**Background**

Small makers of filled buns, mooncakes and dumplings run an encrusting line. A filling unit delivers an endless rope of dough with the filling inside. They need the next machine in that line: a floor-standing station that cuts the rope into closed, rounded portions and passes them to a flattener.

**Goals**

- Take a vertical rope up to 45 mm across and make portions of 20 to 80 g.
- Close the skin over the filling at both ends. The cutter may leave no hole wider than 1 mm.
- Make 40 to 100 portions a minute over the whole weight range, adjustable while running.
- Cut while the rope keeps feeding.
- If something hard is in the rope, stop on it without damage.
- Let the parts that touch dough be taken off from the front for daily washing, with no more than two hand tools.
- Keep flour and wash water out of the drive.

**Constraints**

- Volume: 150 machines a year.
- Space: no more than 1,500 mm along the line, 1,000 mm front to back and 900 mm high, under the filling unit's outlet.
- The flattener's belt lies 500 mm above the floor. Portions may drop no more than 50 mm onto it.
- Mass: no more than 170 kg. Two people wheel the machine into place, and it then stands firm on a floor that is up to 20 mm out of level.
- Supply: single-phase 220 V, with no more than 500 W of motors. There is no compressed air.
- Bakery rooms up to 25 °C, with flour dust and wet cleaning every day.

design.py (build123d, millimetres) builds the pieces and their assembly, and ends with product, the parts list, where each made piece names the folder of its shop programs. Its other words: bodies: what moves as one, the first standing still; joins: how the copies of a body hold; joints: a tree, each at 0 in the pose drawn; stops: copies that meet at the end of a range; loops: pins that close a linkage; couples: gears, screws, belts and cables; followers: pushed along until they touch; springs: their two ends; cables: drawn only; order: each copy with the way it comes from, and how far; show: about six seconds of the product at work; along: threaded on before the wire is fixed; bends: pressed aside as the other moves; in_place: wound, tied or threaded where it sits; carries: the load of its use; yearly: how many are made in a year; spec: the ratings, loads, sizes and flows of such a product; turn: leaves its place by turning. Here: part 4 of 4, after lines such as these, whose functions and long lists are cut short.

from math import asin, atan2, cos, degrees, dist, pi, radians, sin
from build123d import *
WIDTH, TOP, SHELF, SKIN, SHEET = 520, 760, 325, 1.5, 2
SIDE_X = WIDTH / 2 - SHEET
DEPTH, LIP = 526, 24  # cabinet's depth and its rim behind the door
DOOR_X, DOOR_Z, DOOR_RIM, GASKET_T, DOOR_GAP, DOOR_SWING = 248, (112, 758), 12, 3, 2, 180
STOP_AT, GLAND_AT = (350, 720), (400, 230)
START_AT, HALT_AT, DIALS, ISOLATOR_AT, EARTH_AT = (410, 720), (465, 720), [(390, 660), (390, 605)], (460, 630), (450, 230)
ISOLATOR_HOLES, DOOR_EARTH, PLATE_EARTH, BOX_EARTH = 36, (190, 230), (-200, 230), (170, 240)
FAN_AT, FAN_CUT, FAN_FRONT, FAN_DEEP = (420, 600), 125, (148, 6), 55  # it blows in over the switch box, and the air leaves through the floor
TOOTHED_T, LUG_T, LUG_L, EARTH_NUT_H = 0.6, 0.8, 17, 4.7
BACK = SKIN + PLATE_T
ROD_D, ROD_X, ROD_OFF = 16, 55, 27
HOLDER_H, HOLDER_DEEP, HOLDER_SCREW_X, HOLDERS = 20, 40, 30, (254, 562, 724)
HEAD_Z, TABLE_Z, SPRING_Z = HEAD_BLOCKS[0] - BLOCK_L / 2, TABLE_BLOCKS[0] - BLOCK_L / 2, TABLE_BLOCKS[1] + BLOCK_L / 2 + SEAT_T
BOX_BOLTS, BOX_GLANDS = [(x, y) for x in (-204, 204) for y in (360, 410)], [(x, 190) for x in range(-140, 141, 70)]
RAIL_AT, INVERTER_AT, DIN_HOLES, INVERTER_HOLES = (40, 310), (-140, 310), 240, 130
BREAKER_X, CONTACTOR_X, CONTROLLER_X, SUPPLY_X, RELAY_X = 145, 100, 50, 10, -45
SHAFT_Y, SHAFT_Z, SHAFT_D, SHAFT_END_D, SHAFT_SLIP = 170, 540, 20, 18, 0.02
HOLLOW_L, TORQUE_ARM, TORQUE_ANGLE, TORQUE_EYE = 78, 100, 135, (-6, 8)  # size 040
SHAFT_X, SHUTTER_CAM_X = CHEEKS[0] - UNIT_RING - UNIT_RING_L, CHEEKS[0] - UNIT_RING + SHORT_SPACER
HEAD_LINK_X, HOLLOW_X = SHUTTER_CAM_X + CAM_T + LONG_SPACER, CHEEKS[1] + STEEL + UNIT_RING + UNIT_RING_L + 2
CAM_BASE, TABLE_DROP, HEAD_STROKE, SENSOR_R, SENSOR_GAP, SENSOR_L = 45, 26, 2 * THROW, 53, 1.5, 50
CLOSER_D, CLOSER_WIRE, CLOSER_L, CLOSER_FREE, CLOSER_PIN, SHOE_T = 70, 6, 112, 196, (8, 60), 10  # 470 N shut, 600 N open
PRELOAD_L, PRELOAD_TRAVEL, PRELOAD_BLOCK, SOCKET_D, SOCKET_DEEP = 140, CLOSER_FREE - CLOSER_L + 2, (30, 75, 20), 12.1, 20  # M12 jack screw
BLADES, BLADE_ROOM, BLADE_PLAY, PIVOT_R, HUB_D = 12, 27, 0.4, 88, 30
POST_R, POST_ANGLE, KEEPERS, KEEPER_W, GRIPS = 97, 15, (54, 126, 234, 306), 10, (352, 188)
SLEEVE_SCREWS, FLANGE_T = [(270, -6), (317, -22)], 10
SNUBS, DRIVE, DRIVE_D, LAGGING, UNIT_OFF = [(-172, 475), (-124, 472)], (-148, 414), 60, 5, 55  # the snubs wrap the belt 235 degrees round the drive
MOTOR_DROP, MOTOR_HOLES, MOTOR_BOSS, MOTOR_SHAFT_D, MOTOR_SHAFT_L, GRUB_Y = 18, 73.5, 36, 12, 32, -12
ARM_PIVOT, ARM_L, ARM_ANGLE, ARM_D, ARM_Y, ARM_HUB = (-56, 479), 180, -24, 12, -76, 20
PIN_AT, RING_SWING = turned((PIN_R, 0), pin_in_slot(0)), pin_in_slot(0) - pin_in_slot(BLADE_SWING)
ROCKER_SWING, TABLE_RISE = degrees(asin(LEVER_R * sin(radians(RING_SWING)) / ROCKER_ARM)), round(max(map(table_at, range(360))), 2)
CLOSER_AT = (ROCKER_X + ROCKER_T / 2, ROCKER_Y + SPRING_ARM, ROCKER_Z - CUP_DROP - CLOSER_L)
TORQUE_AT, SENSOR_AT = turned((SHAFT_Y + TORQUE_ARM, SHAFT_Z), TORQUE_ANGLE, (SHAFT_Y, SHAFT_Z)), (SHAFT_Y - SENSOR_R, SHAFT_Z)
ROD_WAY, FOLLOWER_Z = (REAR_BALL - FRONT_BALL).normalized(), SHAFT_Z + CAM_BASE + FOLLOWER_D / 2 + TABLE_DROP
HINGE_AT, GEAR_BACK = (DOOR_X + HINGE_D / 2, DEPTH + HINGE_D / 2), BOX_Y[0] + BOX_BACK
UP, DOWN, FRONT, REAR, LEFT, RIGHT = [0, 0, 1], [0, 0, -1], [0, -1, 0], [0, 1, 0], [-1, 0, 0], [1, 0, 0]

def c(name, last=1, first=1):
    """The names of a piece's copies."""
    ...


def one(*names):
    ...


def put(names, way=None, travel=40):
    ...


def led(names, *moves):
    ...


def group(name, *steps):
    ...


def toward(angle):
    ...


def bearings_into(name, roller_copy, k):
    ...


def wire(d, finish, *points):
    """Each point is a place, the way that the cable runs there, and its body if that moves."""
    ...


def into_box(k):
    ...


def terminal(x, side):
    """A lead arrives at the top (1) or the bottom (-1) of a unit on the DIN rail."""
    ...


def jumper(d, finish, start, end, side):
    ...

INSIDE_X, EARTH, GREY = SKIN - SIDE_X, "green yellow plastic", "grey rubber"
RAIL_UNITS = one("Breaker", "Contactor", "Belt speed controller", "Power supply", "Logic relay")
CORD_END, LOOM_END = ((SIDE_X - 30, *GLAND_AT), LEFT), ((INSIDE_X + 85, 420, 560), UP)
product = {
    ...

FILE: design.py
    "followers": [{"joint": "table", "between": one("Cam follower-1", "Table cam"), "toward": -1}, {"joint": "rocker", "between": one("Cam follower-2", "Shutter cam"), "toward": 1}],
    "couples": [{"follows": name, "drive": "drive roller", "between": one(copy, "Lagging"), "belt": "Belt-1", "crossed": name.startswith("snub")}
                for name, copy in (("tail roller", "Idler-1"), ("snub 1", "Idler-2"), ("snub 2", "Idler-3"), ("nose roller", "Nose roller"), ("tension roller", "Tension roller"))],
    "springs": [*[{"copy": f"Return spring-{k}", "from": ["table", [x, BACK + ROD_OFF, SPRING_Z]], "to": ["frame", [x, BACK + ROD_OFF, HOLDERS[1] - HOLDER_H / 2]]}
                  for k, x in ((1, -ROD_X), (2, ROD_X))],
                {"copy": "Closing spring-1", "from": ["frame", list(CLOSER_AT)], "to": ["spring cup", [*CLOSER_AT[:2], CLOSER_AT[2] + CLOSER_L]]}],

    # Start and stop work the logic relay, which runs both motors and parks the shutter open by the sensor; the emergency stop drops the contactor
    "cables": [
        wire(10, "black rubber", ((150, DEPTH + 110, 18.5), RIGHT), ((280, DEPTH + 30, 150), [0, -1, 0.3]), ((328, 415, 185), [0, -0.3, 1]), ((SIDE_X + 28, *GLAND_AT), LEFT), CORD_END),
        wire(2.5, EARTH, CORD_END, ((SIDE_X - 25, 425, 180), REAR), ((-INSIDE_X - 2.8, EARTH_AT[0], EARTH_AT[1] - LUG_L), UP)),
        wire(2.5, EARTH, ((-INSIDE_X - 8.3, EARTH_AT[0] + LUG_L, EARTH_AT[1]), REAR), ((225, 505, 170), DOWN), ((DOOR_EARTH[0], DEPTH + DOOR_GAP - 2.8, DOOR_EARTH[1] - LUG_L), UP, "door")),
        wire(2.5, EARTH, ((-INSIDE_X - 9.1, EARTH_AT[0] - LUG_L, EARTH_AT[1]), FRONT), ((230, 330, 160), FRONT), ((-190, 90, 160), FRONT), ((PLATE_EARTH[0], BACK + 2.8, PLATE_EARTH[1] - LUG_L), UP)),
        wire(2.5, EARTH, ((-INSIDE_X - 9.9, EARTH_AT[0], EARTH_AT[1] + LUG_L), UP), ((215, 320, 215), FRONT), *into_box(4), ((BOX_EARTH[0], GEAR_BACK + 2.8, BOX_EARTH[1] - LUG_L), UP)),
        *[w for k, colour in ((-1, "brown plastic"), (1, "blue plastic")) for w in (
            wire(2.5, colour, CORD_END, ((205, 420 + 8 * k, 440), UP), ((-150, 460 + 8 * k, 490), LEFT), ((INSIDE_X + 22, ISOLATOR_AT[0] + 8 * k, ISOLATOR_AT[1] - 21.5), UP)),
            wire(2.5, colour, ((INSIDE_X + 30, ISOLATOR_AT[0] + 8 * k, ISOLATOR_AT[1]), RIGHT), ((60 + 5 * k, 330, 470), DOWN), ((80 + 5 * k, 300, 230), DOWN), *into_box(4), terminal(BREAKER_X + 9 * k, -1)),
            jumper(2.5, colour, BREAKER_X + 9 * k, CONTACTOR_X + 9 * k, 1), jumper(2.5, colour, BREAKER_X + 9 * k, SUPPLY_X + 5 * k, 1),
            jumper(2.5, colour, CONTACTOR_X + 9 * k, CONTROLLER_X + 9 * k, -1),
            wire(2.5, colour, (terminal(CONTACTOR_X + 9 * k, -1)[0], DOWN), ((-30, 440, 235 + 5 * k), LEFT), ((INVERTER_AT[0] + 9 * k, GEAR_BACK + 90, INVERTER_AT[1] - 57), UP)))],
        jumper(5, GREY, SUPPLY_X, RELAY_X + 25, -1), jumper(5, GREY, RELAY_X + 25, CONTROLLER_X, 1), jumper(5, GREY, RELAY_X + 10, CONTACTOR_X, 1),
        wire(5, GREY, (terminal(RELAY_X - 20, 1)[0], UP), ((INVERTER_AT[0], GEAR_BACK + 50, INVERTER_AT[1] + 57), DOWN)),
        wire(8, GREY, ((HOLLOW_X + HOLLOW_L / 2, SHAFT_Y + 140, SHAFT_Z - 130), REAR), ((40, 300, 300), LEFT), *into_box(0), ((INVERTER_AT[0], GEAR_BACK + 50, INVERTER_AT[1] - 57), UP)),
        wire(8, GREY, ((DRIVE[0], BACK + 200, DRIVE[1] - MOTOR_DROP), REAR), ((DRIVE[0], 234, 360), DOWN), ((0, 260, 260), RIGHT), *into_box(3), terminal(CONTROLLER_X, -1)),
        wire(5, GREY, ((SHUTTER_CAM_X - SENSOR_GAP - SENSOR_L, *SENSOR_AT), LEFT), ((-215, 200, 420), DOWN), ((-60, 260, 220), RIGHT), *into_box(2), terminal(RELAY_X, -1)),
        wire(8, GREY, (LOOM_END[0], DOWN), ((-215, 325, 400), DOWN), ((-130, 280, 230), RIGHT), *into_box(1), terminal(RELAY_X - 20, -1)),
        wire(5, GREY, LOOM_END, ((SIDE_X - FAN_DEEP, FAN_AT[0], FAN_AT[1] - 57), RIGHT)),  # 24 V, whenever the isolator is on
        *[wire(5, GREY, LOOM_END, ((INSIDE_X + 45.5, *at), LEFT)) for at in (STOP_AT, START_AT, HALT_AT, *DIALS)]],
    "order": [
        put(c("Side tube", 2)), put(c("Cross tube", 3), UP, 50), put(c("Castor pad", 4), DOWN),
        put("Deck", UP, 50), put(one("Outrigger-1", "Outrigger-3"), LEFT), put(one("Outrigger-2", "Outrigger-4"), RIGHT), put(c("Weld nut", 4), UP),
        put(one("Left side", "Right side"), UP), put("Cabinet front", UP, 640), put(c("Hinge leaf", 2), REAR), put("Blanking bolt, thread lock", FRONT), led(one("Blanking nut"), [0, 20, 0], [30, 0, 0], [0, 520, 0]),
        put(c("Castor plate", 4) + c("Castor fork", 4) + c("Castor wheel", 4), DOWN), led(c("Castor bolt, thread lock", 16), [0, 0, -14], [-16, 0, 0], [0, 0, -90]),
        put(c("Foot stem", 4) + c("Foot pad", 4), DOWN, 100),
        group("table carriage", put("Table carriage"), put("Table arm", REAR), put(c("Ball bush", 8, 5), FRONT), put(c("Bush screw, thread lock", 32, 17), REAR),
              put("Table bar", FRONT), put(c("Bar screw, thread lock", 4, 3), REAR), put("Washer-1", LEFT), put("Cam follower-1", LEFT), put("Follower nut, thread lock", RIGHT)),
        group("head carriage", put("Head carriage"), put("Head arm", REAR), put(c("Ball bush", 4), FRONT), put(c("Bush screw, thread lock", 16), REAR),
              put("Head bar", FRONT), put(c("Bar screw, thread lock", 2), REAR)),
        group("guides", put("Rod holder-1"), put(c("Guide rod", 2), UP), put("@table carriage", UP, 430), put(c("Spring seat", 2), UP, 270), put(c("Return spring", 2), UP, 270), put("Rod holder-2", UP, 190),
              put("@head carriage", UP, 160), put("Rod holder-3", UP), put(c("Rod set screw, thread lock", 3), LEFT), put(c("Rod set screw, thread lock", 6, 4), RIGHT)),
        group("link", put("Link"), put(one("Big end outer ring", "Big end inner ring", "Link bush"), RIGHT), put("Eccentric", RIGHT)),
        group("camshaft", put("Camshaft"), put("Key-1", REAR), put("Shutter cam", LEFT, 90), put("Short spacer-1", LEFT, 70), put("Long spacer", RIGHT, 320), put("Key-2", REAR), put("@link", RIGHT, 260),
              put("Short spacer-2", RIGHT, 240), put("Key-3", REAR), put("Table cam", RIGHT, 190), put("Set collar", RIGHT, 170), put("Collar screw, thread lock", REAR)),
        group("rocker", put("Rocker"), put("Spring cup", DOWN), put(one("Rocker bush", "Spring pin", "Washer-2"), RIGHT), put("Cam follower-2", RIGHT), put("Rocker nut, thread lock", LEFT), put("Rocker journal", LEFT)),
        group("preload screw", put("Preload screw"), put("Preload lock nut", UP, PRELOAD_L)),
        group("chassis", put("Mounting plate"), put(c("Cheek", 2), REAR), put("Preload block", RIGHT),
              put("@guides", REAR, 340), put(c("Holder screw", 6), REAR, 60), led(["@camshaft"], [0, 80, 0], [0, 30, 0], [0, 0, 200]),
              put(one("Bearing unit-1", "Bearing unit ring-1"), LEFT, 60), put(one("Bearing unit-2", "Bearing unit ring-2"), RIGHT, 120),
              *[put(c(name, k + 1, k), way) for k, way in ((1, LEFT), (3, RIGHT)) for name in ("Bearing washer", "Camshaft bearing bolt")],
              put(one("Gearmotor key", "Torque spacer"), REAR, 10), put(one("Worm gearmotor", "Gearmotor hollow shaft"), RIGHT, 130), put("Gearbox bolt, thread lock", RIGHT, 60),
              *[put(f"{name}-{k}", way) for k, way in ((1, LEFT), (2, RIGHT)) for name in ("Shaft washer", "Shaft screw, thread lock")],
              led(one("Link pin, thread lock"), [-38, 0, 0], [0, 0, 150]), led(one("Pin nut"), [8, 0, 0], [0, 0, 150]),
              put("Spring shoe", UP), put("Closing spring", UP), put("@rocker", UP, 150), put("Rocker washer", UP), led(one("Journal bolt, thread lock"), [46, 0, 0], [0, 0, 150]),
              put("@preload screw", DOWN, PRELOAD_L),  # only now is the spring loaded: the screw lifts the shoe off the block; back it off before the journal bolt is undone
              put("Sensor nut-2", DOWN, 80), put("Shutter sensor", LEFT, 60), put("Sensor nut-1", LEFT),
              led(one("Belt gearmotor", "Belt gearmotor shaft"), [0, 34, 0], [0, 0, -120], [0, 200, 0]),
              put(c("Motor screw", 2), REAR, 340), led(c("Motor screw", 4, 3), [0, 82, 0], [40, 0, 0], [0, 260, 0]),
              put("Toothed washer-3", REAR), put("Earth lug-3", REAR), put("Earth screw-2", REAR)),
        led(["@chassis"], [0, 80, 0], [-8, 0, 0], [0, 540, 0]), put("Plate bolt, thread lock", FRONT), put("Plate knob", FRONT),
        put(c("Cantilever stud, thread lock", 2) + c("Spacer stud, thread lock", 2) + c("Post stud, thread lock", 3) + c("Cover post stud, thread lock", 2), FRONT),
        put(c("Bearing spacer", 2), FRONT), put(c("Cantilever bar", 2) + c("Snub axle", 2) + one("Arm post") + c("Cover post", 2), FRONT),
        put("Shield", FRONT, 80), put(c("Shield guide", 2), FRONT), put(c("Guide screw", 4), FRONT),
        put(c("Tray bracket", 2), FRONT), put(c("Bracket screw", 4), FRONT),
        group("drive roller", put("Drive roller"), put("Lagging", FRONT, 130), put(one("Roller bearing unit", "Roller bearing unit ring"), REAR, 100)),
        put("@drive roller", FRONT, 280), put(c("Roller bearing washer", 2), FRONT), put(c("Roller bearing bolt", 2), FRONT), put("Roller set screw, thread lock", RIGHT, 30),
        group("lift", put("Lift bracket"), put("Upright", DOWN), put("Lift plate", UP)),
        put("Lift shield", FRONT), put("Lift spacer", FRONT), put("@lift", FRONT), put(c("Washer", 5, 4), FRONT), put(c("Upright bolt", 2), FRONT, 75),
        bearings_into("tail roller", "Idler-1", 1), bearings_into("snub 1", "Idler-2", 2), bearings_into("snub 2", "Idler-3", 3), bearings_into("tension roller", "Tension roller", 4),
        put(one("Roller spacer-3", "Roller spacer-5"), FRONT, 145), put(["@snub 1", "@snub 2"], FRONT, 140), put(one("Roller spacer-4", "Roller spacer-6"), FRONT),
        put(c("End washer", 3, 2), FRONT), put(c("Knob", 7, 6), FRONT),
        group("tension arm", put("Arm rod"), put("Arm hub", [-cos(radians(ARM_ANGLE)), 0, -sin(radians(ARM_ANGLE))]), put("Tension axle", [cos(radians(ARM_ANGLE)), 0, sin(radians(ARM_ANGLE))]),
              put("Pivot bush-1", REAR), put("Pivot bush-2", FRONT), put("Roller spacer-7", FRONT, 155), put("@tension roller", FRONT, 150), put("Roller spacer-8", FRONT),
              put("Axle washer", FRONT), put("Axle nut", FRONT)),
        put("@tension arm", FRONT, 220), put("End washer-1", FRONT), put("End screw, thread lock-1", FRONT),
        group("tail", put("Tail axle"), put("@tail roller", FRONT, 140), put("Roller spacer-1", REAR), put("Roller spacer-2", FRONT)),
        group("nose roller", put("Nose roller"), *[put(one(f"Nose inner ring-{k}", f"Nose outer ring-{k}"), way) for k, way in ((1, REAR), (2, FRONT))]),
        group("nose", put("Nose cheek-2"), put(one("Knee bar", "@nose roller") + c("Nose bar", 2), FRONT), put("Nose cheek-1", FRONT), put("Rail screw-2", REAR), put("Knob-4", FRONT)),
        group("conveyor", put(one("Long bed", "Short bed")), put("Rail-1", FRONT), put("Rail-2", REAR), put("Extension-1", FRONT), put("Extension-2", REAR), put("Tracking lug", REAR),
              put("@tail", RIGHT), put("@nose", UP, 50), put(one("Rail screw-1", "Knee pin, thread lock-1", "Knob-3"), FRONT), put(one("Tracking screw", "Knee pin, thread lock-2", "Knob-5"), REAR),
              put("Jack screw", LEFT), put(c("Latch", 2) + c("Latch stop, thread lock", 2), FRONT), put(c("Latch screw, thread lock", 2), FRONT)),
        put("@conveyor", FRONT, 200), put(c("Knob", 2), FRONT),
        {"put": ["Belt-1"], "in_place": "threaded"},  # the endless belt is slipped on from the front with the tension arm lifted

        group("drive ring", put("Drive ring"), put(c("Drive pin", BLADES), UP)), group("lower plate", put("Lower plate"), put(c("Locating pin", 2), UP)),
        group("shutter", put("Upper ring"), put(c("Pivot pin", BLADES), DOWN), put("Wear ring-1", UP), put("@drive ring", UP), put("Wear ring-2", UP), put(c("Keeper", 4), UP),
              *[put(f"Keeper screw, thread lock-{k}", toward(a)) for k, a in enumerate(KEEPERS, 1)], *[put(f"Grip screw, thread lock-{k}", toward(a)) for k, a in enumerate(GRIPS, 1)],
              put("Rim screw, thread lock", FRONT), put(c("Lever spacer", 2), UP), put("Lever", UP), put(c("Lever screw, thread lock", 2), UP),
              *[put(f"Blade-{k}", DOWN) for k in range(1, BLADES + 1)], put(c("Ring post", 2) + one("Rear post"), DOWN), put("@lower plate", DOWN),
              put(c("Ring bolt", 2) + one("Rear post bolt"), DOWN, 50)),  # the M5 bolts to 3 N m, the M8 to 20
        put("@shutter", UP, 170), put("Clamp key", UP), put(c("Clamp spacer", 2), UP), put("Clamp screw", UP, 75), put("Clamp lever", UP, 75),
        put(one("Rod end-1", "Rod end ball-1"), UP), put("Lever pin", UP),
        group("push rod", put("Push rod"), put("Lock nut", list(-ROD_WAY)), put("Left-hand lock nut", list(ROD_WAY)), put(one("Left-hand rod end", "Left-hand rod end ball"), list(ROD_WAY))),
        put("@push rod", list(ROD_WAY), 700), led(["Washer-3"], [0, 450, 0]), led(["Rocker pin, thread lock-1"], [30, 0, 0], [0, 450, 0]),
        group("sleeve", put("Sleeve"), put("Liner", UP, 80), *[put(f"Sleeve {name}-{k}", toward(a), 15) for name in ("insert", "screw") for k, (a, _) in enumerate(SLEEVE_SCREWS, 1)]),
        put("Hood", UP, 150), put(c("Hood screw, thread lock", 4), FRONT), put("@sleeve", UP, 80),
        put("Tray", FRONT, 260), group("cover", put("Cover"), put("Scraper", REAR), put("Scraper bolt", RIGHT)), put("@cover", FRONT, 190), put(c("Cover bolt", 2), FRONT),
        put(c("Small plug", 2) + c("Large plug", 2), FRONT), put("Large plug-3", RIGHT),
        put(one("Emergency stop", "Emergency stop head", "Start button", "Start button cap", "Stop button", "Stop button cap", "Isolator front", "Isolator handle")
            + c("Rate dial", 2) + c("Rate dial knob", 2), LEFT),
        led(one("Emergency stop contacts", "Start button contacts", "Stop button contacts", "Isolator") + c("Rate dial potentiometer", 2), [45, 0, 0], [0, 0, -20], [0, 260, 0]),
        put(c("Isolator screw", 4), LEFT), put(one("Cable gland", "Earth stud"), RIGHT), put("Mains plug", UP),
        *[put(name, LEFT) for name in ("Cable gland nut", "Toothed washer-1", "Earth lug-1", "Earth nut-1", "Earth lug-5", "Earth lug-6", "Earth lug-7", "Earth nut-3")],
        group("switch box", put("Switch box"), put(c("Box gland", len(BOX_GLANDS)), FRONT), put(one("DIN rail", "Inverter", "Toothed washer-4"), REAR, 160), put("Earth lug-4", REAR, 160),
              put(c("Carrier screw, thread lock", 2) + c("Electrics screw", 2) + one("Earth screw-3"), REAR, 160), put(RAIL_UNITS, REAR, 160), put("Switch box lid", REAR), put(c("Lid screw, thread lock", 4), REAR)),
        put("@switch box", REAR, 220), put(c("Box bolt", 4), UP, 20), put(c("Box nut", 4), DOWN, 20), put("Filter fan", RIGHT, 60),
        group("door", put("Door"), put(c("Hinge leaf", 4, 3), RIGHT), put(one("Earth screw-1") + c("Door lock", 2), REAR), *[put(f"{name}-2", FRONT) for name in ("Toothed washer", "Earth lug", "Earth nut")],
              put(c("Door lock nut", 2), FRONT), put(c("Door lock tongue", 2), FRONT), put("Gasket", FRONT)),
        {**led(["@door"], [16, 0, 0], [0, 60, 0]), "turn": {"at": [LIP - SIDE_X, DEPTH - SKIN, 0], "axis": UP, "angle": 2}}, put(c("Hinge pin", 2), UP, 65)],
    "show": [{"move": {"camshaft": 720, "drive roller": 720}, "seconds": 6, "steady": True}],
    "carries": [{"on": ["Lift plate-1"], "newtons": 30}, {"on": ["Long bed-1"], "newtons": 30}, {"on": ["Tray-1"], "newtons": 30}],
    "spec": {"volts": 220, "watts": 430, "grams": 145000, "use": "wet",
             "work": [{"drive": "camshaft", "by": "motor", "out": "table", "travel": TABLE_DROP + TABLE_RISE, "newtons": 30, "rated": 22000},
                      {"drive": "camshaft", "by": "motor", "out": "drive ring", "travel": RING_SWING, "newtons": 30000, "rated": 22000}]}}  # torques in N mm
